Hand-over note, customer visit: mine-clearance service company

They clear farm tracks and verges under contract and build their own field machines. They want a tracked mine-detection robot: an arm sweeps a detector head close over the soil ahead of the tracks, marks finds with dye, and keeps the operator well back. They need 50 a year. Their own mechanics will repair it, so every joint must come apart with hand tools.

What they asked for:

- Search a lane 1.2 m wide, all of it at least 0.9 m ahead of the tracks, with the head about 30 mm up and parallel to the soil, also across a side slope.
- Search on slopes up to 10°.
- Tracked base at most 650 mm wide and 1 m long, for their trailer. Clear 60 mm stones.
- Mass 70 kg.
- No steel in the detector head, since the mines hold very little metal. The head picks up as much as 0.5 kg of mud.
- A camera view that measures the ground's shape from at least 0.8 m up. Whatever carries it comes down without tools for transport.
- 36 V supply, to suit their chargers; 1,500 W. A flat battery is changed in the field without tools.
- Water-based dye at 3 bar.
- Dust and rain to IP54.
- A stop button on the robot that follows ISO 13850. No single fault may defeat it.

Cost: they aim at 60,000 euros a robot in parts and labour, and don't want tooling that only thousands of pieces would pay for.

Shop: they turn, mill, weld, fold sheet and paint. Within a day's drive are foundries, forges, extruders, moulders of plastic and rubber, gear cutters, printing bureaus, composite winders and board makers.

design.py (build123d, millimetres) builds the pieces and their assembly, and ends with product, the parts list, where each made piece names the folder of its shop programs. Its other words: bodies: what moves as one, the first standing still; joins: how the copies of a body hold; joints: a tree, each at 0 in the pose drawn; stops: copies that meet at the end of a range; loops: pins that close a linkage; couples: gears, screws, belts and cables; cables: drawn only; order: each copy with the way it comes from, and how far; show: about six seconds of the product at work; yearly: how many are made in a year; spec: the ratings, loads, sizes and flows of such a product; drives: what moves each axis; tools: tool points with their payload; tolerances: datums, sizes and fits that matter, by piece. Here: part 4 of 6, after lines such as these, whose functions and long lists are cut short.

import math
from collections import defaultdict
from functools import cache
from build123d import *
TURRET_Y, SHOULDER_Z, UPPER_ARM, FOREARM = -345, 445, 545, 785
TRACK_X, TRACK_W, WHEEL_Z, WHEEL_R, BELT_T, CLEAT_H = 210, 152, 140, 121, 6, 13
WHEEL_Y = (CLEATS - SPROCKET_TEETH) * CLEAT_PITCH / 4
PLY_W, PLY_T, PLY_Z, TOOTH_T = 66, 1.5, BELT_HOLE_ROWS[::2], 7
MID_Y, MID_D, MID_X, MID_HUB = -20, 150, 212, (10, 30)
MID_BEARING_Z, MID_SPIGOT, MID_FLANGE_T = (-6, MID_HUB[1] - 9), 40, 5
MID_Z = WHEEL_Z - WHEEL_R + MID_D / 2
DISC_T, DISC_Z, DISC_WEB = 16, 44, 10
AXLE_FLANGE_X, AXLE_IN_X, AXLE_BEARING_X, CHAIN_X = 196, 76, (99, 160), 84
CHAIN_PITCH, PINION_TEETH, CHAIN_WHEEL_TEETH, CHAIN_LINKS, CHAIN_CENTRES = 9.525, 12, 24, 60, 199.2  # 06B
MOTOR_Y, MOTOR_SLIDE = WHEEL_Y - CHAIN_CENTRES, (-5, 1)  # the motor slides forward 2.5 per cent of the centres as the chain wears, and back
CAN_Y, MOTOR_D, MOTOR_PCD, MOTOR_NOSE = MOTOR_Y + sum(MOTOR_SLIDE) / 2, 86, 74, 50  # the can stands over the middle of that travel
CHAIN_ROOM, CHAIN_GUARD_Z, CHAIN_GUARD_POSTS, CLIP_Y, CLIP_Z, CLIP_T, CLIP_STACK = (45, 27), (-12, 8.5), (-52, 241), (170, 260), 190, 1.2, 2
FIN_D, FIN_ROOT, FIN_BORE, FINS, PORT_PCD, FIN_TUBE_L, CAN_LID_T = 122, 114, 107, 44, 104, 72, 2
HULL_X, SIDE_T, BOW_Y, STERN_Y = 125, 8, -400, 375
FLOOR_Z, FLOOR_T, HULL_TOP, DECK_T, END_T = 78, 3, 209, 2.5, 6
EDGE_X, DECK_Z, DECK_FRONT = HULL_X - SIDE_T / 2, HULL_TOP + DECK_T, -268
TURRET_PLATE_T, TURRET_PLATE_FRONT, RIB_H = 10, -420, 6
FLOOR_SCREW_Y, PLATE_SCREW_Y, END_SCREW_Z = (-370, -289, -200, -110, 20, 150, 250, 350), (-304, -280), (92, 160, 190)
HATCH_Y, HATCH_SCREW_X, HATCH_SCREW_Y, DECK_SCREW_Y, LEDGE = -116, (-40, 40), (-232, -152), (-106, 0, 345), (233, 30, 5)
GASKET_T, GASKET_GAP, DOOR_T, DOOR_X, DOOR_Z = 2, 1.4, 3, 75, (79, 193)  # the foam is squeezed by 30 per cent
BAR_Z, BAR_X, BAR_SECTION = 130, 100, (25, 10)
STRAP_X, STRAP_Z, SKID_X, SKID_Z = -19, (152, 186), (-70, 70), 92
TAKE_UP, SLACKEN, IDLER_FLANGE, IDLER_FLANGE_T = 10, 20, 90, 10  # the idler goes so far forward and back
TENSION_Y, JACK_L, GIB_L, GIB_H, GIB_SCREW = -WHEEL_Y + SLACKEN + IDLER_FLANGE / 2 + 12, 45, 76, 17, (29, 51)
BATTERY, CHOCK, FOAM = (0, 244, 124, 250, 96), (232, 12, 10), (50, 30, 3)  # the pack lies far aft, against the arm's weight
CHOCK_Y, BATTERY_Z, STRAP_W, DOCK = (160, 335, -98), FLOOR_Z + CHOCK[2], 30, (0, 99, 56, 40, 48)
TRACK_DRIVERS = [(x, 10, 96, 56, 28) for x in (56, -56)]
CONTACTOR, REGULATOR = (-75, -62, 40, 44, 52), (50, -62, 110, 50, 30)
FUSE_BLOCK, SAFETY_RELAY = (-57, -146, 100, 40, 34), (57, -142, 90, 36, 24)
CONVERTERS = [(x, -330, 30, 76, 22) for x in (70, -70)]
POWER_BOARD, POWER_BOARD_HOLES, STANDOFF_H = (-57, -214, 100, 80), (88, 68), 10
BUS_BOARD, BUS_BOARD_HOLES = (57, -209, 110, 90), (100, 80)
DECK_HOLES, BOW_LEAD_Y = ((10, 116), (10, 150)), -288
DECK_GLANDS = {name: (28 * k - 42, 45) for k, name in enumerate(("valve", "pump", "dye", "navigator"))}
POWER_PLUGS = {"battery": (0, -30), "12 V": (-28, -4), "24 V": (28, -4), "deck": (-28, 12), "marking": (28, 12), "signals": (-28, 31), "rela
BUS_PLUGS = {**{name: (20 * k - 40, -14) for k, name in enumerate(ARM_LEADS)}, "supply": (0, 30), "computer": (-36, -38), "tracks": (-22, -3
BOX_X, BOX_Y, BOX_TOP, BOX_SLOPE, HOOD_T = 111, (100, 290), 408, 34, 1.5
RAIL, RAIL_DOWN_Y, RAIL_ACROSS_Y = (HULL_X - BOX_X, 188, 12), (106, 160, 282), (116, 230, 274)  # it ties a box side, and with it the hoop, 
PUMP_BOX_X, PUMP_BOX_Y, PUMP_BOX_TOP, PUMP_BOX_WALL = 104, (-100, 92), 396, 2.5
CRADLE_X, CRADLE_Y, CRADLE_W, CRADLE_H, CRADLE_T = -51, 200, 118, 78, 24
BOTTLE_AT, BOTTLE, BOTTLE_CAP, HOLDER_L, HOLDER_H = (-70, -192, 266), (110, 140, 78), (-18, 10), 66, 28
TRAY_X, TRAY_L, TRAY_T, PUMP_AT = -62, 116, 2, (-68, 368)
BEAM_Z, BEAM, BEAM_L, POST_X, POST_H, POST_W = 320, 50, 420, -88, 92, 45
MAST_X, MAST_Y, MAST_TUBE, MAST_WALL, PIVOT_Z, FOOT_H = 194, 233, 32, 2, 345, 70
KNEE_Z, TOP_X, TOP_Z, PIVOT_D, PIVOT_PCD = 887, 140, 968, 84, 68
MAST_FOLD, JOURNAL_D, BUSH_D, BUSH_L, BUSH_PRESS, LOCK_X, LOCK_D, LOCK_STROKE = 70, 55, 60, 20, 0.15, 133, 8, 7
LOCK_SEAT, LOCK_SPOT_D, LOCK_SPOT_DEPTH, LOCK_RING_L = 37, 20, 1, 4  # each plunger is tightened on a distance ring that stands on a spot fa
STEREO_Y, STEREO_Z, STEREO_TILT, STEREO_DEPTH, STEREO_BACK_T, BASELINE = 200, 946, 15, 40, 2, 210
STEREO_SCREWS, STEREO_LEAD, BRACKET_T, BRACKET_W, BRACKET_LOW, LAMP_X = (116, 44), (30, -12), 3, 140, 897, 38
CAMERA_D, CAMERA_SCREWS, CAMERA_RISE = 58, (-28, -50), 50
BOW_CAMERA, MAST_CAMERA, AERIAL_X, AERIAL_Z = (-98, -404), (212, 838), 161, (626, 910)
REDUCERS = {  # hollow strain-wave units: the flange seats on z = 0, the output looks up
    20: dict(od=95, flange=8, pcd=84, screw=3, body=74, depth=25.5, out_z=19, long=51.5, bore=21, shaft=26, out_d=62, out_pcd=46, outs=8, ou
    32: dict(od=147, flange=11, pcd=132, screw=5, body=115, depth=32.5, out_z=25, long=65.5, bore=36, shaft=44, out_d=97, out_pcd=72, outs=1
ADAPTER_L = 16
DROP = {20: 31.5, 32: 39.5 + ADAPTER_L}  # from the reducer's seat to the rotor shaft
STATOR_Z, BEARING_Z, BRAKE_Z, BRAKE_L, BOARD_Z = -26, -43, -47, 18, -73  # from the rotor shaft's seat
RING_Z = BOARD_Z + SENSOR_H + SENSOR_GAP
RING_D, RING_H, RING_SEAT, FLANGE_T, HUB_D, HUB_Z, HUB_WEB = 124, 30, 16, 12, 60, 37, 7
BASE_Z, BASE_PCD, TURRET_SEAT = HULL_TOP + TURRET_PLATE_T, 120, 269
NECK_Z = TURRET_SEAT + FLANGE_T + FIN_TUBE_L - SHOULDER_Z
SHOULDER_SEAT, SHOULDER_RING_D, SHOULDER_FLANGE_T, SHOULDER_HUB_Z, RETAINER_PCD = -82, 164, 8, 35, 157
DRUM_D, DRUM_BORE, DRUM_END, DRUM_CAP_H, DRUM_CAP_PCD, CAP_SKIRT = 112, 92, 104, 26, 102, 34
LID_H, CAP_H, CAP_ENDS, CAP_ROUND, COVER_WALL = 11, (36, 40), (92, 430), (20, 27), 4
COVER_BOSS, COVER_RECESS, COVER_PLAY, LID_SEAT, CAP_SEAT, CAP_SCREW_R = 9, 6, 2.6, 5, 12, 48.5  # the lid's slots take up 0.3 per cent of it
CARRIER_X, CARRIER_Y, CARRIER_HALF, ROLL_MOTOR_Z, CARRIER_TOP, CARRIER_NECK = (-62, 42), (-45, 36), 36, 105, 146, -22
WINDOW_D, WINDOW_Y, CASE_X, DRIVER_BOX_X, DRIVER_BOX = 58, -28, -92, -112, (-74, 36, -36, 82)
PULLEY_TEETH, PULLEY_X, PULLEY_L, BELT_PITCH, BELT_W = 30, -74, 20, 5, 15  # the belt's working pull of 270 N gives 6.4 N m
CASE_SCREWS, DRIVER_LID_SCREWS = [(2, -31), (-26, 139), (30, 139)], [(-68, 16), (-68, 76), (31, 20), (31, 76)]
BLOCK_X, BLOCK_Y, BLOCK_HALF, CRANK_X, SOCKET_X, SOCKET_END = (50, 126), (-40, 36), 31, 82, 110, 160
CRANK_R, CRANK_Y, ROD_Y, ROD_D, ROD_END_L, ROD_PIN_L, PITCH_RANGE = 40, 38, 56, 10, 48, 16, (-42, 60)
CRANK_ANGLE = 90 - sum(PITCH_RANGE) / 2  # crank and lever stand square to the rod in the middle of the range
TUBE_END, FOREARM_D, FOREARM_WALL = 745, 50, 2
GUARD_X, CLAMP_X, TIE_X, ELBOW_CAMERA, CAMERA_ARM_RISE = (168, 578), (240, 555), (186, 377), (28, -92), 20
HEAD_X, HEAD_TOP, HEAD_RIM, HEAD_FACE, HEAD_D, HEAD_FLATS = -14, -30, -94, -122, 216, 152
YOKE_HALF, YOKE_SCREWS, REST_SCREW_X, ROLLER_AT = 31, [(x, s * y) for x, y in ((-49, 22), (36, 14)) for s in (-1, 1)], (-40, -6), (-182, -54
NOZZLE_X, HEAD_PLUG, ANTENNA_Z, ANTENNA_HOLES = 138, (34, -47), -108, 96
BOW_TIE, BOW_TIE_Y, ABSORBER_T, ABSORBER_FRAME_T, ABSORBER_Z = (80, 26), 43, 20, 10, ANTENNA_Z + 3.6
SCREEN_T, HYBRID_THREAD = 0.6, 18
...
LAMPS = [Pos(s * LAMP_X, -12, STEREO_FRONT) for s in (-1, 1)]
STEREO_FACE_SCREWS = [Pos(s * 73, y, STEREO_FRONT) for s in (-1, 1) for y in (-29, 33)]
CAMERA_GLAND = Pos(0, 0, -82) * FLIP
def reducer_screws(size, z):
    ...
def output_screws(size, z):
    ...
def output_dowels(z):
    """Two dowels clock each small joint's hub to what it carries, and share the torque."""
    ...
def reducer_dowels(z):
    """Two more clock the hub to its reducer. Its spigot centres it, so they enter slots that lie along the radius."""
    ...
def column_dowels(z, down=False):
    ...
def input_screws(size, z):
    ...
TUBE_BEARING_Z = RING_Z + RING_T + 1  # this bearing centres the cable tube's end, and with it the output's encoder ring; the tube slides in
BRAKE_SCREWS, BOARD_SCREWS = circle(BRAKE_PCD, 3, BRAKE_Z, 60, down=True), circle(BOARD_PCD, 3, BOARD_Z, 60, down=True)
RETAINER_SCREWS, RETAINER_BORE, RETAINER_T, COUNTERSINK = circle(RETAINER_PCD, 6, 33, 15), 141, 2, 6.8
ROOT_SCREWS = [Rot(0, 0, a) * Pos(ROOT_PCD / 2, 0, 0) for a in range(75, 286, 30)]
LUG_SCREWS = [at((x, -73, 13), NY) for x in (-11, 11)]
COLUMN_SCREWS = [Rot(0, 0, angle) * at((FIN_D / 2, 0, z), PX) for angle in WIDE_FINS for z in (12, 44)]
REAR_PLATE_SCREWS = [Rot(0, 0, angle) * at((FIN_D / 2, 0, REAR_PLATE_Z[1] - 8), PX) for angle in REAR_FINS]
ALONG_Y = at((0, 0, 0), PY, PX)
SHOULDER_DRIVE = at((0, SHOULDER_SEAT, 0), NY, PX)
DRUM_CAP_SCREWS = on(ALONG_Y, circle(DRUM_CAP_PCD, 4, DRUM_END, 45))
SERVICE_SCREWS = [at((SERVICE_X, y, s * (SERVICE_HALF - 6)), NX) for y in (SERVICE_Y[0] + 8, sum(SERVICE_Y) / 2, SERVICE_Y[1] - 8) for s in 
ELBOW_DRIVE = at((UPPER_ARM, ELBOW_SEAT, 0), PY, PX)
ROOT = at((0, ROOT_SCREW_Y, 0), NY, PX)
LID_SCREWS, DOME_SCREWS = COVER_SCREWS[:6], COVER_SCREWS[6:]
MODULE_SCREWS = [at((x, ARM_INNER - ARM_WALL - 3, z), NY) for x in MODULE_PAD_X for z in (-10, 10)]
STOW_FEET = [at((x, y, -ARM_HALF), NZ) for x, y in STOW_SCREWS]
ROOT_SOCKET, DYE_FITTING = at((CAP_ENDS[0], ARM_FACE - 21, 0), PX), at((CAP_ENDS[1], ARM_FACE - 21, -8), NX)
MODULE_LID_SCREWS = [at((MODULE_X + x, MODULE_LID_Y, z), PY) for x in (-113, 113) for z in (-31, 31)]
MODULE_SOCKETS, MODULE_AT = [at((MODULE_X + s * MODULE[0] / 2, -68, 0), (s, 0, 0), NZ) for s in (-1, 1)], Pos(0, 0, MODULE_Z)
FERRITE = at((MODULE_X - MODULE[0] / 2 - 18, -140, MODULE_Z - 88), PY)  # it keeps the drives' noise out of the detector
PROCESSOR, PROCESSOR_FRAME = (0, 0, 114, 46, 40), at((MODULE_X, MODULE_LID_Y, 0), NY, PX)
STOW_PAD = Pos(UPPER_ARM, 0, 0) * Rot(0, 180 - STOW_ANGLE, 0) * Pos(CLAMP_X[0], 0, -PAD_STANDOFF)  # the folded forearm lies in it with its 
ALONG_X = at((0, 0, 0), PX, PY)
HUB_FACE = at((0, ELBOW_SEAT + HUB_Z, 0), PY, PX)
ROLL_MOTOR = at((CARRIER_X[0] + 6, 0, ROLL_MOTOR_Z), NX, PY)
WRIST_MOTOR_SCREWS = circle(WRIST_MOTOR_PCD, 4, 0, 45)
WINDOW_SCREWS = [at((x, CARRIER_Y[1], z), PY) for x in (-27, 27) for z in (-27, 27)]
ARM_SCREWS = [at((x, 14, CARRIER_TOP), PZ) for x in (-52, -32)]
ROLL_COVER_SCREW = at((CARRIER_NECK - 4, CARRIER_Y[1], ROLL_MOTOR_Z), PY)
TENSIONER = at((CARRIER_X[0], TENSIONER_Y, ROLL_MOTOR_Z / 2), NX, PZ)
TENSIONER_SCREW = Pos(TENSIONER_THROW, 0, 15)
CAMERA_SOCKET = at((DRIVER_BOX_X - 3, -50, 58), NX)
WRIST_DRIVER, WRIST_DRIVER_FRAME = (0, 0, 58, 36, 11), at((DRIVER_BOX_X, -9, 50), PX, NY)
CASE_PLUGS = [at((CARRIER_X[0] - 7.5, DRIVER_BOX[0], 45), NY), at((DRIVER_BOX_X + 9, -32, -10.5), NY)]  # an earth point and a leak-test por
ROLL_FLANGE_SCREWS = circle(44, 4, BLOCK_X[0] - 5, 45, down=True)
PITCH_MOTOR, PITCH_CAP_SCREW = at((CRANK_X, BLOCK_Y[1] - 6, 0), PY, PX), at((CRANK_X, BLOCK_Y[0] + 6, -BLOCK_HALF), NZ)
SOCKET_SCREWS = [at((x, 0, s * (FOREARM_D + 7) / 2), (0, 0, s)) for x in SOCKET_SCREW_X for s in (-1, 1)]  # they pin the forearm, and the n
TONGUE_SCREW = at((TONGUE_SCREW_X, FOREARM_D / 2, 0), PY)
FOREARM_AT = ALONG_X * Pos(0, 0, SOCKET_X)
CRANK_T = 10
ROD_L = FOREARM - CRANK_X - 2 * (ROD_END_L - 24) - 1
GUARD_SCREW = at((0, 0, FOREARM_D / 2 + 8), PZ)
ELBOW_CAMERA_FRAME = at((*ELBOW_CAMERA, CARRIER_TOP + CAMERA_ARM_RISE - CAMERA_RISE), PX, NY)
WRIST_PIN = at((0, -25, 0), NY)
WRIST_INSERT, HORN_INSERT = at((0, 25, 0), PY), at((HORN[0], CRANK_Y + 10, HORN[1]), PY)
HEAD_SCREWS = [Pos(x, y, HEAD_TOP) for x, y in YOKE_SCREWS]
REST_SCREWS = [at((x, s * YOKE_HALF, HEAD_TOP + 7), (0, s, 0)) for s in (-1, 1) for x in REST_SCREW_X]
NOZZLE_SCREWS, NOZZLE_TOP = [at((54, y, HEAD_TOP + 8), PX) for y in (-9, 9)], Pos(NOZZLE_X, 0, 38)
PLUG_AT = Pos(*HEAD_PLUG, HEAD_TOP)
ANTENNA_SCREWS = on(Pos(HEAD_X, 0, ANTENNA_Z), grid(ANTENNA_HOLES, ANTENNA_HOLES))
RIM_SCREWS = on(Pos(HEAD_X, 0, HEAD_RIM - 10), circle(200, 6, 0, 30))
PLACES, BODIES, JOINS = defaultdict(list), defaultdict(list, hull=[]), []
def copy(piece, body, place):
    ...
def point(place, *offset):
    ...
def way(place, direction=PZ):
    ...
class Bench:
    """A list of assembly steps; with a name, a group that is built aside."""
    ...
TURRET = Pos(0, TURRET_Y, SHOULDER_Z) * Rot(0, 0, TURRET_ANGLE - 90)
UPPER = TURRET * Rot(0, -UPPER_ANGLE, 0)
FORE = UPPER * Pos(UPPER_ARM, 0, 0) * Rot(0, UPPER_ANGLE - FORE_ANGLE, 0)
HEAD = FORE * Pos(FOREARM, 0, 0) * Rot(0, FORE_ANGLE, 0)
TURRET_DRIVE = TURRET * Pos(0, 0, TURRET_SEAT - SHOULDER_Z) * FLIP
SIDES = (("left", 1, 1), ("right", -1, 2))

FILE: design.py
CHAIN_STEPS = {1: 1, -1: 7}  # teeth by which each chain wheel is turned on, so that the sprocket meets its belt
line = Bench()


def fit_hull():
    line.put("Hull floor", "hull")
    line.socket("Drain", "hull", DRAIN, FLOOR_T)
    line.step([copy("Battery chock", "hull", p) for p in CHOCKS], PZ, 30)
    line.screw("Button screw M4x10", "hull", CHOCK_FEET)
    for n, chock in enumerate(CHOCKS[:2], 1):
        bench, foot = Bench(f"battery strap {n}"), chock * Pos(0, 0, CHOCK[2])
        strap = bench.put("Battery strap", "hull", foot)
        bench.put("Foam pad", "hull", foot * Pos(0, 0, STRAP_TOP), NZ, 100, ("glue", strap))
        line.fit(bench, PZ)
        line.screw("Button screw M4x10", "hull", on(chock, STRAP_HOLES, 2))
    for name, side, n in SIDES:
        bench = Bench(f"{name} side")
        bench.put("Hull side", "hull", Pos((side - 1) * EDGE_X, 0, 0))
        fit_track_drive(bench, name, side, n)
        fit_wheels(bench, name, side)
        line.fit(bench, PZ)
    line.screw("Button screw M4x12", "hull", edge_screws(FLOOR_SCREW_Y, FLOOR_Z - FLOOR_T, NZ))
    stern = Bench("stern")
    stern.put("Stern plate", "hull")
    stern.put("Main switch", "hull", MAIN_SWITCH, NZ, 40)
    stern.put("Switch nut", "hull", MAIN_SWITCH * Pos(0, 0, END_T), travel=40)
    stern.put("Panel socket", "hull", CHARGE_SOCKET, travel=30)
    line.fit(stern, PY, 70)
    line.put("Bow plate", "hull", side=NY, travel=30)
    line.screw("Cap screw M4x16", "hull", end_screws(STERN_Y + END_T, PY) + end_screws(BOW_FACE, NY))
    line.screw("Button screw M3x10", "hull", on(Pos(), FLOOR_END_SCREWS, FLOOR_T))
    line.screw("Set screw M4x6", "hull", SPARE_HOLES)
    line.screw("Button screw M3x6", "hull", MOUNT_SCREWS)
    line.put("Skid", "hull", side=NY, travel=50)
    line.screw("Button screw M4x10", "hull", on(Pos(), SKID_SCREWS, 3))
    line.put("Bow pad", "hull", at((STRAP_X, BOW_FACE, sum(STRAP_Z) / 2), NY), travel=30)
    line.screw("Button screw M4x12", "hull", on(Pos(), STRAP_SCREWS, 5))
    line.put("Cross bar", "hull", at((0, BOW_FACE - RIB_H, BAR_Z), NY), travel=30)
    line.screw("Cap screw M6x20", "hull", on(Pos(), BAR_SCREWS, BAR_SECTION[1]))
    for name, side, _ in SIDES:  # belts and chains run round their wheels, but are listed with the body that carries these
        mould, frame = Bench(f"{name} belt"), axle_frame(side, 0) * Pos(0, 0, TRACK_X)
        plies = mould.step([copy("Track ply", "hull", frame * Pos(0, 0, z)) for z in PLY_Z], PZ, 0)
        belt = mould.wrap("Track belt", "hull", frame, "poured")
        JOINS.extend([belt, ply, "overmould"] for ply in plies)
        line.steps += [{"group": mould.name, "steps": mould.steps}, {"put": ["@" + mould.name], "in_place": "threaded"}]  # with the idler slid back; its jack screw then draws the belt to 400 N


def fit_track_drive(wall, name, side, n):
    track, pinion = f"{name} track", f"{name} pinion"
    wheel, motor = axle_frame(side, WHEEL_Y), axle_frame(side, MOTOR_Y)
    chain = chain_frame(side)
    big, small = chain * Rot(0, 0, chain_phases()[0] + CHAIN_STEPS[side] * 360 / CHAIN_WHEEL_TEETH), chain * Pos(CHAIN_CENTRES, 0) * Rot(0, 0, chain_phases()[1])
    piece, d, clips = ("Charge lead clip", 5, [Pos()]) if side > 0 else ("Battery cable clip", 8, [Pos(), LOWER_CLIP])
    for clip in clips:
        wall.step([copy(piece, "hull", p * clip * Pos(clip_centre(d)[0], 0) * Rot(0, 0, 180)) for p in clip_screws(side)], (-side, 0, 0), 30)
    wall.screw("Button screw M4x10" if side > 0 else "Button screw M4x12", "hull", on(Pos(), clip_screws(side), CLIP_STACK * len(clips)))
    housing, axle = wall.put("Axle housing", "hull", wheel, travel=60), f"Drive axle-{n}"
    wall.screw("Cap screw M5x16", "hull", on(wheel, HOUSING_SCREWS))
    wall.put("Axle spacer", track, wheel * Pos(0, 0, AXLE_BEARING_X[0] + 12), travel=80)
    for x, comes in zip(AXLE_BEARING_X, (NZ, PZ)):
        wall.bearing("6004", wheel * Pos(0, 0, x), comes, (track, axle, "glue"), ("hull", housing, "glue"), 30)
    wall.put("Axle seal", "hull", wheel * Pos(0, 0, 180.5) * FLIP, NZ, 30, ("press", housing))
    shaft = big * Pos(0, 0, -CHAIN_X)
    wall.put("Drive axle", track, shaft)
    wall.put("Key 6x20", track, shaft * at((6.5, 0, KEY_X), PX, PZ), travel=20)
    wall.put("Chain wheel", track, big, NZ, 30)
    wall.put("Axle washer", track, shaft * Pos(0, 0, AXLE_IN_X - 3.5), NZ, 20)
    wall.screw("Cap screw M8x20", track, [shaft * Pos(0, 0, AXLE_IN_X - 3.5) * FLIP])
    JOINS.append([f"Cap screw M8x20-{n}", axle, "glue"])  # thread locker
    wall.step([copy("Track gearmotor", "hull", motor), copy("Track gearmotor shaft", pinion, small * Pos(0, 0, -CHAIN_X))], way(motor), 100)
    wall.screw("Flange bolt M6x16", "hull", on(motor, GEARMOTOR_SCREWS, SIDE_T))  # their flanges bridge the slots, and a spanner reaches them behind the chain
    wall.put("Pinion", pinion, small, NZ, 30)
    wall.screw("Set screw M5x6", pinion, [small * PINION_SCREW * Pos(0, 0, -1)])
    wall.wrap("Chain", "hull", chain)
    wall.put("Chain guard", "hull", chain, NZ, 60)
    wall.screw("Cap screw M4x16", "hull", on(chain, CHAIN_GUARD_SCREWS, 9), 40)
    can = axle_frame(side, CAN_Y) * Pos(0, 0, HULL_X)
    wall.put("Motor can", "hull", can, travel=100)
    wall.put("Can lid", "hull", can * Pos(0, 0, FIN_TUBE_L), travel=30)
    wall.screw("Cap screw M5x80", "hull", on(can, CAN_PORTS, FIN_TUBE_L + CAN_LID_T))
    sprocket = shaft * Pos(0, 0, TRACK_X)
    wall.put("Sprocket", track, sprocket)
    wall.put("Sprocket core", track, shaft * Pos(0, 0, AXLE_FLANGE_X + SPROCKET_WEB), travel=100)
    wall.screw("Cap screw M6x16", track, on(shaft, WHEEL_BOLTS, SPROCKET_WEB + 3))
    wall.put("Hub cap", track, sprocket * Pos(0, 0, SPROCKET_NOSE), travel=40, join=("glue", axle))  # thread locker


def fit_wheels(wall, name, side):
    idler, middle = axle_frame(side, -WHEEL_Y), axle_frame(side, MID_Y, MID_Z)
    wall.put("Idler axle", "hull", idler, travel=30)
    for gib in on(axle_frame(side, GIB_Y), GIBS):
        wall.put("Idler gib", "hull", gib, travel=30)
        wall.screw("Cap screw M6x25", "hull", on(gib, GIB_SCREWS))
    jack = at((side * HULL_X, TENSION_Y, WHEEL_Z), (side, 0, 0), PY)
    bench = Bench(f"{name} jack")
    bench.put("Tension block", "hull", jack)
    bench.screw(f"Set screw M6x{JACK_L}", "hull", [jack * at((-WHEEL_Y + IDLER_FLANGE / 2 + JACK_L - TENSION_Y, 0, 6), PX)])
    bench.put("Thin nut M6", "hull", jack * at((-8, 0, 6), NX), travel=35)  # it locks the jack screw
    wall.fit(bench, way(jack), 30)
    wall.screw("Cap screw M5x20", "hull", on(jack, TENSION_SCREWS))
    bench, body, centre = Bench(f"{name} idler"), f"{name} idler", idler * Pos(0, 0, TRACK_X)
    hub = bench.put("Idler hub", body, centre)
    bench.put("Idler spacer", "hull", centre * Pos(0, 0, -IDLER_SPACER_L / 2))
    for seat in DISC_SEATS:
        bench.put("Idler disc", body, centre * seat, travel=40)
        bench.screw("Cap screw M5x20", body, on(centre * seat, DISC_SCREWS))
        bench.bearing("6004", centre * seat * Pos(0, 0, IDLER_HALF - DISC_Z - 12), PZ, ("hull",), (body, hub, "glue"), 30)
    wall.fit(bench, way(idler))
    wall.put("Washer M12", "hull", centre * Pos(0, 0, IDLER_HALF), travel=40)
    wall.put("Lock nut M12", "hull", centre * Pos(0, 0, IDLER_HALF + 3.5), travel=40)
    wall.put("Middle axle", "hull", middle, travel=30)
    wall.screw("Cap screw M5x16", "hull", on(middle, MIDDLE_SCREWS))
    bench, body, inner = Bench(f"{name} middle wheel"), f"{name} middle wheel", middle * Pos(0, 0, MID_X)
    hub = bench.put("Middle hub", body, inner)
    bench.put("Middle spacer", "hull", inner * Pos(0, 0, MID_BEARING_Z[0] + 9), travel=40)
    for z, comes in zip(MID_BEARING_Z, (NZ, PZ)):
        bench.bearing("6002", inner * Pos(0, 0, z), comes, ("hull",), (body, hub, "glue"), 30)
    bench.put("Middle wheel", body, inner, travel=40)
    bench.screw("Cap screw M5x16", body, on(inner, MIDDLE_HUB_SCREWS, MID_FLANGE_T))
    wall.fit(bench, way(middle), 100)
    wall.put("Washer M10", "hull", inner * Pos(0, 0, MID_HUB[1]), travel=40)
    wall.put("Lock nut M10", "hull", inner * Pos(0, 0, MID_HUB[1] + 3.5), travel=40)


def fit_unit(bench, piece, unit, z, plate):
    bench.put(piece, "hull", Pos(*unit[:2], z))
    bench.screw("Button screw M4x10", "hull", unit_feet(unit, z - plate))


def fit_electrics():
    for piece, unit in FLOOR_UNITS:
        fit_unit(line, piece, unit, FLOOR_Z, FLOOR_T)
    line.step([copy("Standoff", "hull", p) for p in BOARD_FEET], PZ, 150)
    line.screw("Button screw M3x8", "hull", on(Pos(), [p * FLIP for p in BOARD_FEET], FLOOR_T))
    for piece, board in (("Power board", POWER_BOARD), ("Bus board", BUS_BOARD)):
        line.put(piece, "hull", Pos(*board[:2], FLOOR_Z + STANDOFF_H))
    line.screw("Button screw M3x6", "hull", on(Pos(), BOARD_FEET, STANDOFF_H + 1.6))

def fit_battery():
    line.put("Battery", "hull", Pos(*BATTERY[:2], BATTERY_Z), PY, 290)
    bench = Bench("battery door")
    door = bench.put("Battery door", "hull")
    bench.put("Door gasket", "hull", side=NY, travel=20, join=("glue", door))
    bench.put("Door pad", "hull", at((0, STERN_Y + END_T + GASKET_GAP, BATTERY_Z + 26), PY), NZ, 30, ("glue", door))
    line.fit(bench, PY, 40)
    line.screw("Thumb screw M4x10", "hull", on(Pos(), DOOR_SCREWS, GASKET_GAP + DOOR_T))


def camera(name, body, frame):
    bench = Bench(name)
    case = bench.put("Camera body", body, frame)
    bench.put("Camera module", body, frame, travel=60, join=("glue", case))
    front = Bench(name + " bezel")
    bezel = front.put("Camera bezel", body, frame)
    front.put("Camera window", body, frame * Pos(0, 0, -5), NZ, 30, ("glue", bezel))
    bench.fit(front, way(frame), 30)
    JOINS.append([bezel, case, "glue"])
    bench.put("Camera back", body, frame, NZ, 30, ("glue", case))
    bench.put("Gland", body, frame * CAMERA_GLAND, travel=20)
    return bench


def mount_camera(bench, name, body, frame, plate, screw):
    bench.put("Camera saddle", body, frame, travel=120)
    bench.fit(camera(name, body, frame), way(frame), 120)
    bench.screw(screw, body, on(frame, CAMERA_FEET, plate))


def motor_end(bench, joint, size, frame, body, output, hub):
    """Brake, encoders, cable tube and board, from the rear."""
    rear, rotor = frame * Pos(0, 0, -DROP[size]), f"{joint} rotor"
    brake, tube = ("Brake", "Cable tube") if size == 20 else ("Shoulder brake", "Shoulder cable tube")
    bench.unit([(brake, body), (f"{brake} disc", rotor)], rear * Pos(0, 0, BRAKE_Z), NZ, 120)
    bench.screw("Cap screw M3x25", body, on(rear, BRAKE_SCREWS, BRAKE_L), 100)
    capped, ringed = Bench(f"{joint} rotor cap"), Bench(f"{joint} cable tube")
    cap = capped.put("Rotor cap", rotor, rear)
    capped.bearing("6704", rear * Pos(0, 0, TUBE_BEARING_Z), NZ, (output,), (rotor, cap, "glue"), 20)
    capped.put("Rotor encoder ring", rotor, rear * Pos(0, 0, RING_Z), NZ, 20, ("glue", cap))
    bench.fit(capped, way(frame, NZ), 120)
    tube = ringed.put(tube, output, frame)
    ringed.put("Output encoder ring", output, rear * Pos(0, 0, RING_Z), NZ, 20, ("glue", tube))
    bench.fit(ringed, way(frame, NZ), 260)
    JOINS.extend([[cap, f"Rotor shaft-{len(PLACES['Rotor shaft'])}", "glue"], [tube, hub, "glue"]])  # medium thread locker, which a hand tool undoes
    bench.put("Joint board", body, rear * Pos(0, 0, BOARD_Z) * FLIP, travel=100)
    bench.screw("Button screw M3x8", body, on(rear, BOARD_SCREWS, 1.6), 100)


def joint_drive(joint, size, frame, body, turned, output):
    """A joint's drive, built on the bench; body carries its stator in frame, output its hub in turned."""
    bench, rotor, rear, reducer = Bench(f"{joint} drive"), f"{joint} rotor", frame * Pos(0, 0, -DROP[size]), f"{joint.capitalize()} reducer"
    housing = bench.put("Joint housing" if size == 20 else "Shoulder gear housing", body, frame)
    bench.bearing("6808", rear * Pos(0, 0, BEARING_Z), PZ, (rotor, f"Rotor shaft-{len(PLACES['Rotor shaft']) + 1}", "glue"), (body, housing, "glue"))
    bench.put("Stator", body, rear * Pos(0, 0, STATOR_Z), join=("glue", housing))
    gear = Bench(f"{joint} gear")
    gear.step([copy(reducer, body, frame), copy(reducer + " output", output, turned), copy(reducer + " input", rotor, frame)], way(frame), 150)
    if size == 32:
        gear.put("Input adapter", rotor, rear * Pos(0, 0, ADAPTER_L), NZ, 30)
        gear.screw("Cap screw M4x10", rotor, on(rear, input_screws(32, ADAPTER_L - 6)))
    shaft = gear.put("Rotor shaft", rotor, rear, NZ, 30)
    gear.screw("Cap screw M3x8", rotor, on(rear, input_screws(20, -4)))
    gear.put("Rotor", rotor, rear * Pos(0, 0, STATOR_Z), NZ, 80, ("glue", shaft))
    bench.fit(gear, way(frame))
    if size == 20:
        bench.screw("Cap screw M3x14", body, on(frame, reducer_screws(20, REDUCERS[20]["flange"])))
    return bench


def small_joint(joint, frame, body, turned, output):
    bench = joint_drive(joint, 20, frame, body, turned, output)
    bench.dowel("Dowel 4x12", output, on(turned, reducer_dowels(REDUCERS[20]["out_z"] - PIN_SEAT)), f"{joint.capitalize()} reducer output-1")
    hub = bench.put("Joint hub", output, turned, travel=40)
    bench.dowel("Dowel 4x12", output, on(turned, output_dowels(HUB_Z - 7)), hub)
    motor_end(bench, joint, 20, frame, body, output, hub)
    ring = bench.put("Seal ring", body, frame, travel=60)
    bench.put("Joint seal", body, frame * Pos(0, 0, RING_H - 0.5) * FLIP, NZ, 30, ("press", ring))
    return bench


def fit_turret():
    bench, output = Bench("turret"), Pos(0, TURRET_Y, TURRET_SEAT) * FLIP
    bench.put("Shoulder housing", "turret", TURRET)
    column = TURRET * Pos(0, 0, NECK_Z - FIN_TUBE_L)
    pinned = Bench("column")
    fins = pinned.put("Turret column", "turret", column)
    pinned.dowel("Dowel 3x12", "turret", on(column, column_dowels(0, down=True) + column_dowels(FIN_TUBE_L), -6), fins)
    bench.fit(pinned, NZ, 30)
    bench.put("Column plate", "turret", column, PX, 60)
    bench.screw("Button screw M3x8", "turret", on(column, COLUMN_SCREWS, 2))
    bench.put("Column rear plate", "turret", column, NX, 40)
    bench.screw("Button screw M3x8", "turret", on(column, REAR_PLATE_SCREWS, 2.5))
    bench.fit(small_joint("turret", TURRET_DRIVE, "turret", output, "hull"), NZ)
    bench.screw("Cap screw M5x110", "turret", on(TURRET_DRIVE, PORTS, RING_SEAT))
    bench.put("Turret base", "hull", Pos(0, TURRET_Y, BASE_Z), NZ, 30)
    bench.screw("Cap screw M4x30", "hull", on(output, output_screws(20, HUB_Z + HUB_WEB)))
    bench.put("Base lug", "hull", Pos(0, TURRET_Y, BASE_Z), NY, 30)
    bench.screw("Button screw M4x16", "hull", on(Pos(0, TURRET_Y, BASE_Z), LUG_SCREWS))
    fit_shoulder(bench)
    bench.put("Turret plate", "hull", side=NZ, travel=30)
    bench.put("Gland", "hull", BOW_GLAND, travel=20)
    bench.put("Hatch ledge", "hull", FRONT_LEDGE, NZ, 30)
    bench.screw("Button screw M4x16", "hull", on(FRONT_LEDGE, LEDGE_SCREWS, TURRET_PLATE_T))
    bench.screw("Cap screw M6x14", "hull", on(Pos(0, TURRET_Y, HULL_TOP + 6.5), BASE_SCREWS))
    mount_camera(bench, "bow camera", "hull", BOW_CAMERA_FRAME, TURRET_PLATE_T - 2, "Cap screw M4x35")
    line.fit(bench, PZ)
    line.screw("Cap screw M4x20", "hull", PLATE_SCREWS[:-2])
    line.screw("Cap screw M4x16", "hull", PLATE_SCREWS[-2:])


def fit_shoulder(bench):
    frame, turned = TURRET * SHOULDER_DRIVE, UPPER * SHOULDER_DRIVE
    bench.fit(joint_drive("shoulder", 32, frame, "turret", turned, "upper arm"), way(frame), 250)
    ring = bench.put("Shoulder ring", "turret", frame, travel=60)
    bench.screw("Cap screw M5x35", "turret", on(frame, reducer_screws(32, 15)))
    sleeved = Bench("shoulder hub")
    hub = sleeved.put("Shoulder hub", "upper arm", turned)
    sleeved.put("Seal sleeve", "upper arm", turned, NZ, 30, ("press", hub))
    bench.fit(sleeved, way(turned), 40)
    bench.screw("Cap screw M5x20", "upper arm", on(turned, output_screws(32, SHOULDER_HUB_Z + 4)))
    motor_end(bench, "shoulder", 32, frame, "turret", "upper arm", hub)
    bench.put("Shoulder seal", "turret", frame * Pos(0, 0, 33) * FLIP, NZ, 30, ("press", ring))
    bench.put("Seal retainer", "turret", frame * Pos(0, 0, 33), travel=30)
    bench.screw("Countersunk screw M3x8", "turret", on(frame, RETAINER_SCREWS, RETAINER_T - (COUNTERSINK - 2.24 * 3) / 2))
    bench.put("Service cover", "turret", TURRET, NX, 30)
    bench.screw("Button screw M3x16", "turret", on(TURRET, SERVICE_SCREWS))
    bench.put("Shoulder cap", "turret", TURRET * ALONG_Y * Pos(0, 0, DRUM_END), travel=50)
    bench.screw("Cap screw M4x20", "turret", on(TURRET, DRUM_CAP_SCREWS, 12))


def fit_upper_arm():
    body, bench = "upper arm", Bench("upper arm")
    bench.put("Upper arm", body, UPPER)
    frame = UPPER * ELBOW_DRIVE
    bench.fit(small_joint("elbow", frame, body, FORE * HUB_FACE * Pos(0, 0, -HUB_Z), "elbow carrier"), way(frame))
    bench.screw("Cap screw M5x40", body, on(frame, PORTS, RING_SEAT))
    module, lid, box = Bench("detector module"), Bench("module lid"), UPPER * MODULE_AT
    module.put("Module housing", body, box)
    module.socket("Module socket", body, box * MODULE_SOCKETS[0], 4)
    module.socket("Hybrid socket", body, box * MODULE_SOCKETS[1], 4, "Panel nut M18")
    lid.put("Module lid", body, box)
    lid.put("Detector processor", body, box * PROCESSOR_FRAME, travel=30)
    lid.screw("Button screw M4x10", body, on(box * PROCESSOR_FRAME, unit_feet(PROCESSOR), 4))
    module.fit(lid, way(box, PY), 80)
    module.screw("Cap screw M4x12", body, on(box, MODULE_LID_SCREWS, 4))
    bench.fit(module, way(UPPER, PY), 60)
    bench.screw("Cap screw M5x20", body, on(UPPER, MODULE_SCREWS))
    bracket = bench.put("Stow bracket", body, UPPER, NZ, 40)
    outermost = [STOW_FEET[0], STOW_FEET[3]]
    bench.screw("Cap screw M4x12", body, on(UPPER, [foot for foot in STOW_FEET if foot not in outermost], 7))
    bench.screw("Ring screw M4x12", body, on(UPPER, outermost, 7))
    bench.put("Stow pad", body, UPPER * STOW_PAD, travel=30, join=("glue", bracket))
    line.fit(bench, way(UPPER, NY), 250)
    line.screw("Cap screw M5x30", body, on(UPPER * ROOT, ROOT_SCREWS))
    for piece, socket, place in (("Arm cover", "Panel socket", ROOT_SOCKET), ("Elbow cap", "Dye fitting", DYE_FITTING)):
        cover = Bench(piece.lower())
        cover.put(piece, body, UPPER)
        cover.socket(socket, body, UPPER * place, COVER_WALL)
        line.fit(cover, way(UPPER, NY), 50)
    line.wrap("Ferrite", body, UPPER * FERRITE)
    line.screw("Cap screw M3x14", body, on(UPPER, LID_SCREWS, LID_SEAT))
    line.screw("Cap screw M3x20", body, on(UPPER, DOME_SCREWS, CAP_SEAT), 24)


def wrist_gearmotor(bench, body, output, frame, turned, plate, screw):
    bench.step([copy("Wrist gearmotor", body, frame), copy("Wrist gearmotor shaft", output, frame * Rot(0, 0, turned))], way(frame, NZ), 110)
    bench.screw(screw, body, on(frame, WRIST_MOTOR_SCREWS, plate))


def fit_carrier():
    body = "elbow carrier"
    carrier = line.put("Carrier", body, FORE, PY, 40)
    line.screw("Cap screw M4x40", body, on(FORE * HUB_FACE, output_screws(20, WINDOW_Y - CARRIER_Y[0])))
    line.put("Window cover", body, FORE * at((0, CARRIER_Y[1], 0), PY), travel=30)
    line.screw("Button screw M3x8", body, on(FORE, WINDOW_SCREWS, 2))
    wrist_gearmotor(line, body, "roll motor", FORE * ROLL_MOTOR, 0, 6, "Button screw M3x12")
    line.put("Roll cover", body, FORE * Pos(CARRIER_NECK, 0, ROLL_MOTOR_Z) * ALONG_X, travel=60)
    line.screw("Set screw M3x6", body, [FORE * ROLL_COVER_SCREW * Pos(0, 0, -1)])
    line.bearing("6805", FORE * ALONG_X * Pos(0, 0, CARRIER_X[0]), NZ, ("forearm",), (body, carrier, "glue"), 30)
    line.put("Roll bearing spacer", "forearm", FORE * ALONG_X * Pos(0, 0, CARRIER_X[0] + 7), travel=110)
    line.bearing("6805", FORE * ALONG_X * Pos(0, 0, CARRIER_X[1] - 7), PZ, ("forearm",), (body,), 30)


CRANK_AT, ROD_WAY = FORE * Pos(CRANK_X, 0, 0) * Rot(0, -CRANK_ANGLE, 0), FORE * Pos(CRANK_R * cos(CRANK_ANGLE), ROD_Y, CRANK_R * sin(CRANK_ANGLE))


def fit_forearm():
    body, bench = "forearm", Bench("forearm")
    pitch_block = bench.put("Pitch block", body, FORE)
    bench.put("Roll shaft", body, FORE * ALONG_X, NZ, 30)
    bench.screw("Button screw M4x14", body, on(FORE * ALONG_X, ROLL_FLANGE_SCREWS))
    wrist_gearmotor(bench, body, "crank", FORE * PITCH_MOTOR, -CRANK_ANGLE, 2.8, "Cap screw M3x8")
    bench.put("Pitch cap", body, FORE * at((CRANK_X, BLOCK_Y[0], 0), NY), travel=30)
    bench.screw("Set screw M3x8", body, [FORE * PITCH_CAP_SCREW * Pos(0, 0, -0.05)])
    crank = CRANK_AT * at((0, CRANK_Y, 0), PY, PX)
    bench.put("Crank", "crank", crank, travel=30)
    bench.screw("Set screw M5x8", "crank", [crank * at((-13, 0, CRANK_T / 2), NX)])
    tube = bench.put("Forearm", body, FORE * FOREARM_AT, travel=80, join=("glue", pitch_block))
    bench.screw("Cap screw M4x6", body, on(FORE, SOCKET_SCREWS))
    for x, piece in zip(CLAMP_X, ("Guard clamp", "Front clamp")):
        bench.put(piece, body, FORE * Pos(x, 0, 0), PX, TUBE_END - x + 60, ("glue", tube))
    for x in TIE_X:
        JOINS.append([bench.wrap("Cable tie", body, FORE * Pos(x, 0, 0)), tube, "tie"])
    bench.put("Wrist tongue", body, FORE * Pos(FOREARM, 0, 0), PX, 70, ("glue", tube))
    bench.screw("Head screw 2.9x9.5", body, [FORE * TONGUE_SCREW])
    line.fit(bench, way(FORE, PX))
    line.put("Roll spacer", "forearm", FORE * at((CARRIER_X[0], 0, 0), NX), travel=40)
    for piece, body, z, flat in (("Roll pulley", "forearm", 0, 9), ("Motor pulley", "roll motor", ROLL_MOTOR_Z, 6.2)):
        pulley = FORE * at((PULLEY_X, 0, z), NX, PY)
        line.put(piece, body, pulley, travel=40)
        line.screw("Set screw M4x10", body, [pulley * at((flat + 10, 0, 0), PX)])
    # 20 N m on the nut clamp pulley, inner rings and spacers against the shaft's collar. Undone, it lets forearm, front bearing and spacer off, and frees the carrier's screws.
    line.put("Roll nut", "forearm", FORE * at((PULLEY_X - PULLEY_L / 2, 0, 0), NX), travel=30)
    body = "elbow carrier"
    line.wrap("Roll belt", body, FORE * at((PULLEY_X, 0, ROLL_MOTOR_Z / 2), PX, PZ))
    line.unit([("Belt tensioner", body), ("Tensioner roller", "belt roller")], FORE * TENSIONER, travel=40)
    line.screw("Cap screw M5x25", body, [FORE * TENSIONER * TENSIONER_SCREW])
    line.put("Belt case", body, FORE, NX, 60)
    line.screw("Button screw M3x6", body, on(FORE, CASE_PLUGS))
    lid = Bench("driver lid")
    lid.put("Driver lid", body, FORE)
    lid.put("Wrist driver", body, FORE * WRIST_DRIVER_FRAME, travel=30)
    lid.screw("Button screw M4x10", body, on(FORE * WRIST_DRIVER_FRAME, unit_feet(WRIST_DRIVER), 3))
    lid.socket("Panel socket", body, FORE * CAMERA_SOCKET, 3)
    line.fit(lid, way(FORE, NX), 40)
    line.screw("Cap screw M3x10", body, [FORE * at((DRIVER_BOX_X - 3, y, z), NX) for y, z in DRIVER_LID_SCREWS])
    line.screw("Cap screw M4x60", body, [FORE * at((DRIVER_BOX_X - 3, y, z), NX) for y, z in CASE_SCREWS if z < 0])
    line.screw("Cap screw M4x40", body, [FORE * at((CASE_X, y, z), NX) for y, z in CASE_SCREWS if z > 0])
    arm = Bench("camera arm")
    arm.put("Camera arm", body, FORE)
    mount_camera(arm, "elbow camera", body, FORE * ELBOW_CAMERA_FRAME, 8, "Thumb screw M4x35")
    line.fit(arm, way(FORE), 120)
    line.screw("Thumb screw M4x16", body, on(FORE, ARM_SCREWS, 8))


def fit_head():
    body, bench = "head", Bench("head")
    shell = bench.put("Head shell", body, HEAD)
    yoke = Bench("yoke")
    fork = yoke.put("Yoke", body, HEAD)
    for piece, place, side in (("Insert M10", WRIST_INSERT, NZ), ("Insert M6", HORN_INSERT, PZ)):
        yoke.put(piece, body, HEAD * place * FLIP, (0, 0, -side[2]), 14, ("press", fork))
    bench.fit(yoke, PZ, 40)
    bench.screw("Head screw 4.2x13", body, on(HEAD, [p * FLIP for p in HEAD_SCREWS], 4))
    nozzle = bench.put("Nozzle arm", body, HEAD, PX, 60)
    bench.put("Tube cartridge", body, HEAD * NOZZLE_TOP, travel=20, join=("press", nozzle))
    bench.screw("Head screw 4.2x16", body, on(HEAD, NOZZLE_SCREWS, 4))
    for s in (-1, 1):
        rest = Bench(f"rest arm {s + 1}")
        rest.put("Rest arm", body, HEAD * Pos(0, s * (YOKE_HALF + 2.5) + 2.5, 0))
        roller = HEAD * at((ROLLER_AT[0], s * YOKE_HALF, ROLLER_AT[1]), (0, -s, 0))
        rest.put("Roller", body, roller, travel=30)
        rest.screw("Nylon screw M5x16", body, [roller * Pos(0, 0, -5) * FLIP])
        bench.fit(rest, way(HEAD, (0, s, 0)), 60)
    bench.screw("Head screw 4.2x16", body, on(HEAD, REST_SCREWS, 5))
    bench.socket("Head plug", body, HEAD * PLUG_AT, 4, "Panel nut M18")
    for piece, z in (("Absorber", ABSORBER_FRAME_T + ABSORBER_T), ("Absorber", ABSORBER_FRAME_T), ("Absorber frame", 0)):
        bench.put(piece, body, HEAD * Pos(0, 0, ABSORBER_Z + z), NZ, 70, ("glue", shell))
    skid = Bench("skid")
    dish = skid.put("Head skid", body, HEAD)
    wound, coil_at = Bench("search coil"), HEAD * Pos(HEAD_X, 0, HEAD_FACE + 3 + SCREEN_T)
    coil, screen = wound.put("Search coil", body, coil_at), wound.wrap("Coil screen", body, coil_at, "wound")
    skid.fit(wound, PZ, 30)
    JOINS.extend([[screen, coil, "tie"], [screen, dish, "glue"]])
    skid.put("Antenna board", body, HEAD * Pos(HEAD_X, 0, ANTENNA_Z), travel=30)
    skid.screw("Head screw 2.9x9.5", body, on(HEAD, ANTENNA_SCREWS, 1.6))
    bench.fit(skid, NZ, 40)
    bench.screw("Head screw 2.9x16", body, on(HEAD, RIM_SCREWS, 7))
    line.fit(bench, NZ, 120)
    line.put("Wrist pin", body, HEAD * WRIST_PIN, travel=80)
    rod = Bench("push rod")
    stick = rod.put("Push rod", "rod", ROD_WAY * ALONG_X * Pos(0, 0, CRANK_X + (FOREARM - CRANK_X - ROD_L) / 2))
    for piece, x, toward in (("Rod end", CRANK_X, PX), ("Head rod end", FOREARM, NX)):
        rod.put(piece, "rod", ROD_WAY * at((x, 0, 0), PY, toward), NX, 40, ("glue", stick))
    line.fit(rod, way(FORE, PY), 40)
    for body, x in (("crank", CRANK_X), ("head", FOREARM)):
        line.put("Rod pin", body, ROD_WAY * at((x, ROD_PIN_L / 2, 0), PY), travel=30)
    line.put("Rod guard", "forearm", FORE, travel=50)
    line.screw("Tapping screw 2.9x9.5", "forearm", [FORE * Pos(x, 0, 2.5) * GUARD_SCREW for x in CLAMP_X])


def fit_pump_box(bench):
    box = Bench("pump box")
    box.put("Pump box", "hull")
    for gland in PUMP_GLANDS:
        box.socket("Gland", "hull", gland, PUMP_BOX_WALL)
    box.put("Dye pump", "hull", at((PUMP_AT[0], PUMP_BOX_Y[0], PUMP_AT[1]), NY), travel=30)
    box.screw("Button screw M4x10", "hull", on(Pos(), PUMP_SCREWS, PUMP_BOX_WALL))
    bench.fit(box, PZ, 220)
    bench.screw("Tapping screw 4.2x16", "hull", on(Pos(), PUMP_BOX_FEET, DECK_T))
    bench.put("Pump box lid", "hull", travel=30)
    bench.screw("Tapping screw 4.2x16", "hull", on(Pos(), PUMP_LID_SCREWS, 4.5))


def fit_pivot(wall, name, side):
    pivot = axle_frame(side, MAST_Y, PIVOT_Z)
    turned = pivot * Rot(0, 0, 90 - 90 * side)
    drum = wall.put("Mast drum", "hull", turned, travel=30)
    wall.screw("Cap screw M5x20", "hull", on(pivot * Pos(0, 0, BOX_X - SIDE_T), DRUM_SCREWS))
    wall.put("Mast bush", "hull", pivot * Pos(0, 0, DRUM_X - BUSH_L), travel=30, join=("press", drum))
    wall.dowel("Dowel 4x12", "hull", on(turned, [STOP_PINS[side < 0]], -7), drum)
    wall.put("Mast hub", "mast", pivot, travel=60)
    wall.put("Plunger ring", "hull", turned * LOCK * Pos(0, 0, LOCK_SEAT), travel=30)
    wall.unit([("Index plunger", "hull"), ("Index plunger pin", f"{name} mast lock")], turned * LOCK, travel=30)  # tightened to 20 N m


def fit_deck():
    bench = Bench("deck")
    deck = bench.put("Deck", "hull")
    for x, y in DECK_HOLES:
        bench.put("Grommet", "hull", Pos(x, y, DECK_Z), travel=10, join=("snap", deck))
    for x, y in DECK_GLANDS.values():
        bench.socket("Gland", "hull", Pos(x, y, DECK_Z), DECK_T)
    for piece, unit in DECK_UNITS.items():
        fit_unit(bench, piece, unit, DECK_Z, DECK_T)
    bench.put("Hatch ledge", "hull", REAR_LEDGE, NZ, 30)
    bench.screw("Button screw M4x8", "hull", on(REAR_LEDGE, LEDGE_SCREWS, DECK_T))
    for name, side, _ in SIDES:
        wall = Bench(f"{name} box side")
        wall.put("Box side", "hull", Pos((side - 1) * (BOX_X - SIDE_T / 2), 0, 0))
        wall.screw("Set screw M4x6", "hull", box_spare_holes(side))
        wall.put("Box rail", "hull", rail_frame(side), PX, 30)
        wall.screw("Cap screw M5x20", "hull", on(rail_frame(side), RAIL_SCREWS))
        fit_pivot(wall, name, side)
        bench.fit(wall, PZ, 30)
    bench.screw("Button screw M4x12", "hull", on(Pos(), BOX_FEET, DECK_T))
    hood, cradle = Bench("hood"), at((CRADLE_X, CRADLE_Y + CRADLE_T / 2, BOX_TOP + HOOD_T), NY)
    hood.put("Box hood", "hull")
    rest = hood.put("Cradle", "hull", cradle, PY, 30)
    hood.screw("Button screw M4x10", "hull", on(Pos(), CRADLE_SCREWS, HOOD_T))
    pads = [at((x, CRADLE_H - 18, CRADLE_T / 2), PY) for x in (-18, 0, 18)] + [Pos(s * (CRADLE_W / 2 - 19.5), CRADLE_H - 8.25, CRADLE_T / 2) * Rot(0, 0, s * math.degrees(math.atan2(18, 12))) * at((0, 0, 0), PY) for s in (-1, 1)]
    for pad in pads:
        hood.put("Cradle pad", "hull", cradle * pad, travel=20, join=("glue", rest))
    for piece, place in (("Stop button", STOP_BUTTON), ("Reset button", RESET_BUTTON)):
        hood.put(piece, "hull", place, travel=70)
        hood.put("Switch nut", "hull", place * Pos(0, 0, -HOOD_T) * FLIP, travel=60)
    for gland in BOX_GLANDS:
        hood.socket("Gland", "hull", gland, HOOD_T)
    bench.fit(hood, PZ, 220)
    bench.screw("Button screw M4x10", "hull", on(Pos(), HOOD_SCREWS, HOOD_T))
    beam = bench.put("Mast stop", "hull", side=PY, travel=30)
    bench.screw("Cap screw M4x14", "hull", on(Pos(), BEAM_SCREWS, HOOD_T + 3), BEAM)
    for foot in POST_FEET:
        bench.put("Rivet nut M4", "hull", foot * FLIP, NZ, 20, ("crimp", beam))
    for s in (-1, 1):
        bench.put("Tube plug", "hull", at((s * BEAM_L / 2, BOX_Y[1] + HOOD_T + BEAM / 2, BEAM_Z), (s, 0, 0)), travel=30, join=("press", beam))
    post, foot = Bench("camera post"), Pos(POST_X, BOX_Y[1] + HOOD_T + BEAM / 2, BEAM_Z + BEAM / 2)
    post.put("Camera post", "hull", foot)
    mount_camera(post, "stern camera", "hull", STERN_CAMERA_FRAME, 3, "Cap screw M4x30")
    bench.fit(post, PZ, 100)
    bench.screw("Button screw M4x12", "hull", on(Pos(), POST_FEET, 3))
    fit_pump_box(bench)
    line.fit(bench, PZ, 100)
    line.screw("Cap screw M4x12", "hull", edge_screws(DECK_SCREW_Y, DECK_Z, PZ))
    line.screw("Cap screw M4x25", "hull", edge_screws(RAIL_DOWN_Y, DECK_Z + RAIL[2], PZ))

def fit_hatch():
    bench, stand = Bench("hatch"), Bench("bottle tray")
    hatch = bench.put("Hatch", "hull")
    bench.put("Hatch gasket", "hull", side=NZ, travel=20, join=("glue", hatch))
    tray = stand.put("Bottle tray", "hull")
    stand.put("Bottle holder", "hull", Pos(*BOTTLE_AT), travel=30, join=("weld", tray))  # spot welds
    bench.fit(stand, PZ, 30)
    bench.screw("Button screw M4x12", "hull", on(Pos(), TRAY_FEET, TRAY_T))
    bench.step([copy("Lock nut M4", "hull", p * FLIP) for p in on(Pos(), TRAY_FEET, -DECK_T)], NZ, 20)
    line.fit(bench, PZ, 70)
    line.screw("Cap screw M4x12", "hull", HATCH_SCREWS)
    line.steps.append({"put": [copy("Cap screw M4x12", "hull", p) for p in HATCH_END_SCREWS], "path": [[0, 0, 90], [300, 0, 0]]})  # over the left track, and under shoulder and pump
    full = Bench("bottle")
    bottle = full.put("Dye bottle", "hull", Pos(*BOTTLE_AT))
    full.put("Bottle cap", "hull", Pos(*BOTTLE_AT) * Pos(*BOTTLE_CAP, BOTTLE[2] + 1), travel=20)
    line.steps += [{"group": full.name, "steps": full.steps}, {"put": ["@" + full.name], "path": [[100, 0, 0], [0, 0, 20], [300, 0, 0]]}]  # over the left track, and under the pump
    band = line.wrap("Bottle band", "hull", Pos(BAND_X, *BOTTLE_AT[1:]))
    JOINS.extend([[band, bottle, "tie"], [band, tray, "tie"]])


STERN_CAMERA_FRAME = at((POST_X, BOX_Y[1] + HOOD_T + BEAM / 2 - sum(CAMERA_SCREWS) / 2, BEAM_Z + BEAM / 2 + POST_H + CAMERA_RISE), PY, NX)


def fit_mast():
    hoop = Bench("hoop")
    top = hoop.put("Mast top", "mast", at((-TOP_X, MAST_Y, TOP_Z), PX, PZ))
    for s in (-1, 1):  # TIG welds all round
        knee = hoop.put("Mast knee", "mast", at((s * MAST_X, MAST_Y, KNEE_Z), (-s * sin(KNEE_ANGLE), 0, cos(KNEE_ANGLE)), (s * cos(KNEE_ANGLE), 0, sin(KNEE_ANGLE))), NZ, 30, ("weld", top))
        leg = hoop.put("Mast leg", "mast", at((s * MAST_X, MAST_Y, PIVOT_Z + FOOT_H), PZ, (s, 0, 0)), NZ, 30, ("weld", knee))
        hoop.put("Mast foot", "mast", axle_frame(s, MAST_Y, PIVOT_Z), NY, 30, ("weld", leg))
    for x in BRACKET_SCREW_X:
        hoop.put("Rivet nut M5", "mast", Pos(x, MAST_Y, BAR_TOP) * FLIP, NZ, 20, ("crimp", top))
    line.fit(hoop, PZ, 120)
    line.screw("Cap screw M5x20", "mast", [p for s in (-1, 1) for p in on(axle_frame(s, MAST_Y, PIVOT_Z), PIVOT_SCREWS)])
    stereo = Bench("stereo camera")
    housing = stereo.put("Stereo housing", "mast", STEREO)
    stereo.put("Stereo core", "mast", STEREO, NZ, 50, ("glue", housing))
    for lens in LENSES:
        hood = stereo.put("Lens hood", "mast", STEREO * lens * Rot(0, 0, 180 * (lens.position.X > 0)), travel=30, join=("glue", housing))
        stereo.put("Lens window", "mast", STEREO * lens * Pos(0, 0, 5), travel=30, join=("glue", hood))
    for lamp in LAMPS:
        stereo.put("Lamp", "mast", STEREO * lamp * Pos(0, 0, -3), travel=30, join=("glue", housing))
    stereo.screw("Button screw M3x6", "mast", on(STEREO, STEREO_FACE_SCREWS))
    back = Bench("stereo back")
    back.put("Stereo back", "mast", STEREO)
    back.socket("Gland", "mast", STEREO * Pos(*STEREO_LEAD) * FLIP, STEREO_BACK_T)
    stereo.fit(back, way(STEREO, NZ), 30)
    stereo.put("Stereo bracket", "mast", side=way(STEREO, NZ), travel=30)
    stereo.screw("Button screw M5x16", "mast", on(STEREO, grid(*STEREO_SCREWS, -BRACKET_T, down=True)))
    stereo.put("Camera hanger", "mast", side=NZ, travel=30)
    mount_camera(stereo, "mast camera", "mast", MAST_CAMERA_FRAME, HANGER_T + BRACKET_T, "Cap screw M4x40")
    line.fit(stereo, NY, 120)
    line.screw("Cap screw M5x16", "mast", [Pos(x, MAST_Y, BAR_TOP + BRACKET_T) for x in BRACKET_SCREW_X])
    aerial = line.put("Aerial", "mast", Pos(AERIAL_X, MAST_Y, AERIAL_Z[0]), NY, 60)
    for z in (AERIAL_Z[0] + 12, 828):
        tie = line.wrap("Aerial tie", "mast", Pos(MAST_X, MAST_Y, z))
        JOINS.extend([[tie, aerial, "tie"], [tie, leg, "tie"]])


fit_hull()
fit_electrics()
fit_deck()
fit_turret()
fit_hatch()
fit_upper_arm()
fit_carrier()
fit_forearm()
fit_head()
fit_mast()
fit_battery()


# ================================================================ Cables
# Rails: 36 V, 120 A peak, from the battery's dock through the main switch and the contactor to the fuse block, on 16 mm2 with ring lugs.
#   All peaks together take 101 A. The block's fuses: 40 A for each track, 40 A for the arm, 15 A for the shunt regulator and, ahead of
#   the contactor, 10 A for the power board. Behind that: 24 V 2 A to pump, valve and safety relay, 12 V 8 A to computer, radio and cameras.
# The charge socket goes straight to the pack's charge port, so the pack charges with the main switch off and all else dead.
# Track motors (33 A peak), with their brakes and encoders: a track driver each, by the motor leads.
# The shunt regulator burns what the motors feed back above 44 V: 400 W, against 270 W down a slope of 15 degrees at 1.5 m/s.
# The bus board fuses the arm's five leads (10, 10, 10, 5 and 2 A), and joins them and the track drivers to the CAN bus and the enable line.
# Turret, shoulder and elbow motors (9 A peak), their Hall sensors and brakes: a joint board each, by three short leads; the board
#   reads both encoder rings and switches the brake. Each board has its own lead through the hollow joints, which ends in two flat
#   plugs, 10 x 5 for 36 V and 6 x 4 for CAN and enable; each passes the tubes' 17 mm bore beside the other five strands.
# Wrist motors (2 A peak) and their encoders: the wrist driver, on the fourth lead. It gives the elbow camera 12 V; the lead has its Ethernet pairs.
# Search coil and radar antennas: antenna board, head cable, detector processor, fifth lead with 36 V and Ethernet. The head cable has two double-screened
#   coaxial lines (send, hear) and five screened cores (12 V, ground, pulse, and echo and reference as a pair); both its connectors are hybrids.
# Pump and valve: two transistors on the power board, switched by the computer.
# Other cameras, radio and navigation unit: 12 V and Ethernet from the network switch; the stereo camera feeds its two lamps.
# Stop button: both contacts go to the safety relay, which watches the contactor's mirror contact and stays off until the reset button is pressed.
#   Its two safety contacts feed two separate lines, on separate plugs. The first is the contactor's coil, and never leaves the hull. The second, behind
#   a diode, is the enable line to every driver's gates and brake switch: without it the bridges are off and the brakes fall in, whatever the rail does.
#   Either line stops the robot alone, and a rail that chafes onto the enable line dies with the contactor. The computer reads both contacts at 5 V.
# Watchdog: the computer toggles a 5 V output at 100 Hz. 50 ms after the last edge, a timer on the power board opens both lines. There is no fan.
# The dye tubes, white, are listed among the cables

CABLES = []


def route(d, *legs, finish="black rubber", bend=None):
    """A cable round corners; each leg is a body, a frame and corners in that frame."""
    corners = [(body, (frame * Pos(*p)).position) for body, frame, *points in legs for p in points]
    runs = [b - a for (_, a), (_, b) in zip(corners, corners[1:])]
    wants = [0] + [(bend or 3.3 * d) * math.tan(math.radians(a.get_angle(b)) / 2) for a, b in zip(runs, runs[1:])] + [0]
    shares = [min(1, run.length / (a + b + 0.1)) for run, a, b in zip(runs, wants, wants[1:])]
    through = [(*corners[0], runs[0])]
    for k in range(1, len(runs)):
        leg = max(wants[k] * min(shares[k - 1:k + 1]), 0.5)
        for run, sign in ((runs[k - 1], -1), (runs[k], 1)):
            spot = corners[k][1] + run.normalized() * sign * leg
            if (spot - through[-1][1]).length > 1.5:
                through.append((corners[k][0], spot, run))
    if (corners[-1][1] - through[-1][1]).length < 1.5:
        through.pop()
    through.append((*corners[-1], runs[-1]))
    CABLES.append({"d": d, "finish": finish, "through": [[body, [round(v, 2) for v in spot], [round(v, 4) for v in run.normalized()]] for body, spot, run in through]})


def hull(*points):
    return ("hull", Pos(), *points)


def mast_run(*points):
    return ("mast", Pos(), *points)


def terminal(name, z, dx=0, board=POWER_BOARD, plugs=POWER_PLUGS):
    """From a plug of the power board up to z."""
    x, y = plugs[name][0] + board[0] + dx, plugs[name][1] + board[1]
    return (x, y, FLOOR_Z + STANDOFF_H + 9), (x, y, z)


def bus(name, z):
    """From z down to a plug of the bus board."""
    return terminal(name, z, 0, BUS_BOARD, BUS_PLUGS)[::-1]


def plug(unit, floor, z, dx=0):
    """From z down to the plug of a boxed unit."""
    x, y = unit[0] + dx, unit[1] + unit[3] / 2 + 5
    return (x, y, z), (x, y, floor + unit[4] / 2 + 4)


def floor_plug(unit, z, dx=0):
    return plug(unit, FLOOR_Z, z, dx)


def clipped(side, d, place=Pos()):
    """Aft through the two clips on a side of the hull."""
    (x, front, z), (_, rear, _) = (point(screw * place, *clip_centre(d)) for screw in clip_screws(side))
    return (x, front - 28, z), (x, rear + 18, z)


def wire_hull():
    inner, outer = ([point(MAIN_SWITCH, x, 0, z) for z in (-50, -64)] for x in (11, -11))
    dock_y, dock_z, high = DOCK[1] - DOCK[3] / 2, FLOOR_Z + DOCK[4] - 14, 196
    # The battery's plus runs to the main switch and back in clips on the hull's side, outboard of the chain's guard.
    route(8, hull((-16, dock_y, dock_z), (-16, dock_y - 28, dock_z), (-16, dock_y - 28, 180), (-60, 100, 190), *clipped(-1, 8, LOWER_CLIP), *outer[::-1]))
    route(8, hull(inner[0], (inner[0][0], 305, 192), *clipped(-1, 8)[::-1], (inner[0][0], 40, high), *floor_plug(CONTACTOR, high, -8)))
    route(8, hull(*floor_plug(CONTACTOR, 170, 8)[::-1], *floor_plug(FUSE_BLOCK, 170, -9)))
    route(8, hull((0, dock_y, dock_z), (0, 10, dock_z), (-20, -50, 160), *floor_plug(FUSE_BLOCK, 160, 9)))  # minus
    route(4, hull(*floor_plug(CONTACTOR, 140, -3)[::-1], *floor_plug(FUSE_BLOCK, 140, -4)))
    x, _, z = point(CHARGE_SOCKET)
    route(5, hull((16, dock_y, dock_z), (16, dock_y - 18, dock_z), (16, dock_y - 18, 180), (60, 100, high), *clipped(1, 5), (x, 340, z), point(CHARGE_SOCKET, 0, 0, -7)))
    route(5, hull(*floor_plug(FUSE_BLOCK, 132)[::-1], *terminal("battery", 132)[::-1]))
    route(8, hull(*floor_plug(FUSE_BLOCK, 146, 5)[::-1], *bus("supply", 146)))
    route(6, hull(*floor_plug(FUSE_BLOCK, 134, 8)[::-1], *floor_plug(REGULATOR, 134)))
    route(3, hull(*terminal("coil", 150), *floor_plug(CONTACTOR, 150, 2)))
    route(3, hull(*terminal("enable", 122), *bus("enable", 122)))
    route(4, hull(*terminal("relay", 126), *floor_plug(SAFETY_RELAY, 126, -9)))
    route(3, hull(*terminal("second contact", 119), *floor_plug(SAFETY_RELAY, 119, -6)))
    route(3, hull(*floor_plug(CONTACTOR, 143, 4)[::-1], *floor_plug(SAFETY_RELAY, 143, -3)))  # the mirror contact
    left, right = (floor_plug(driver, 125) for driver in TRACK_DRIVERS)
    route(3, hull(*floor_plug(TRACK_DRIVERS[0], 140)[::-1], *bus("tracks", 140)))
    route(3, hull(*[(x, y + 3, z) for x, y, z in (*left[::-1], *right)]))
    for (_, side, _), driver, converter, rail in zip(SIDES, TRACK_DRIVERS, CONVERTERS, ("24 V", "12 V")):
        route(8, hull(*floor_plug(FUSE_BLOCK, 153, 3 * side)[::-1], *floor_plug(driver, 153, -6 * side)))
        z = WHEEL_Z + GEARMOTOR_LEAD[1]
        route(7, hull(*floor_plug(driver, z, 6 * side)[::-1], (side * 92, MOTOR_Y, z), (side * HULL_X, MOTOR_Y, z)))
        route(6, hull(*terminal(rail, 128), *floor_plug(converter, 128)))
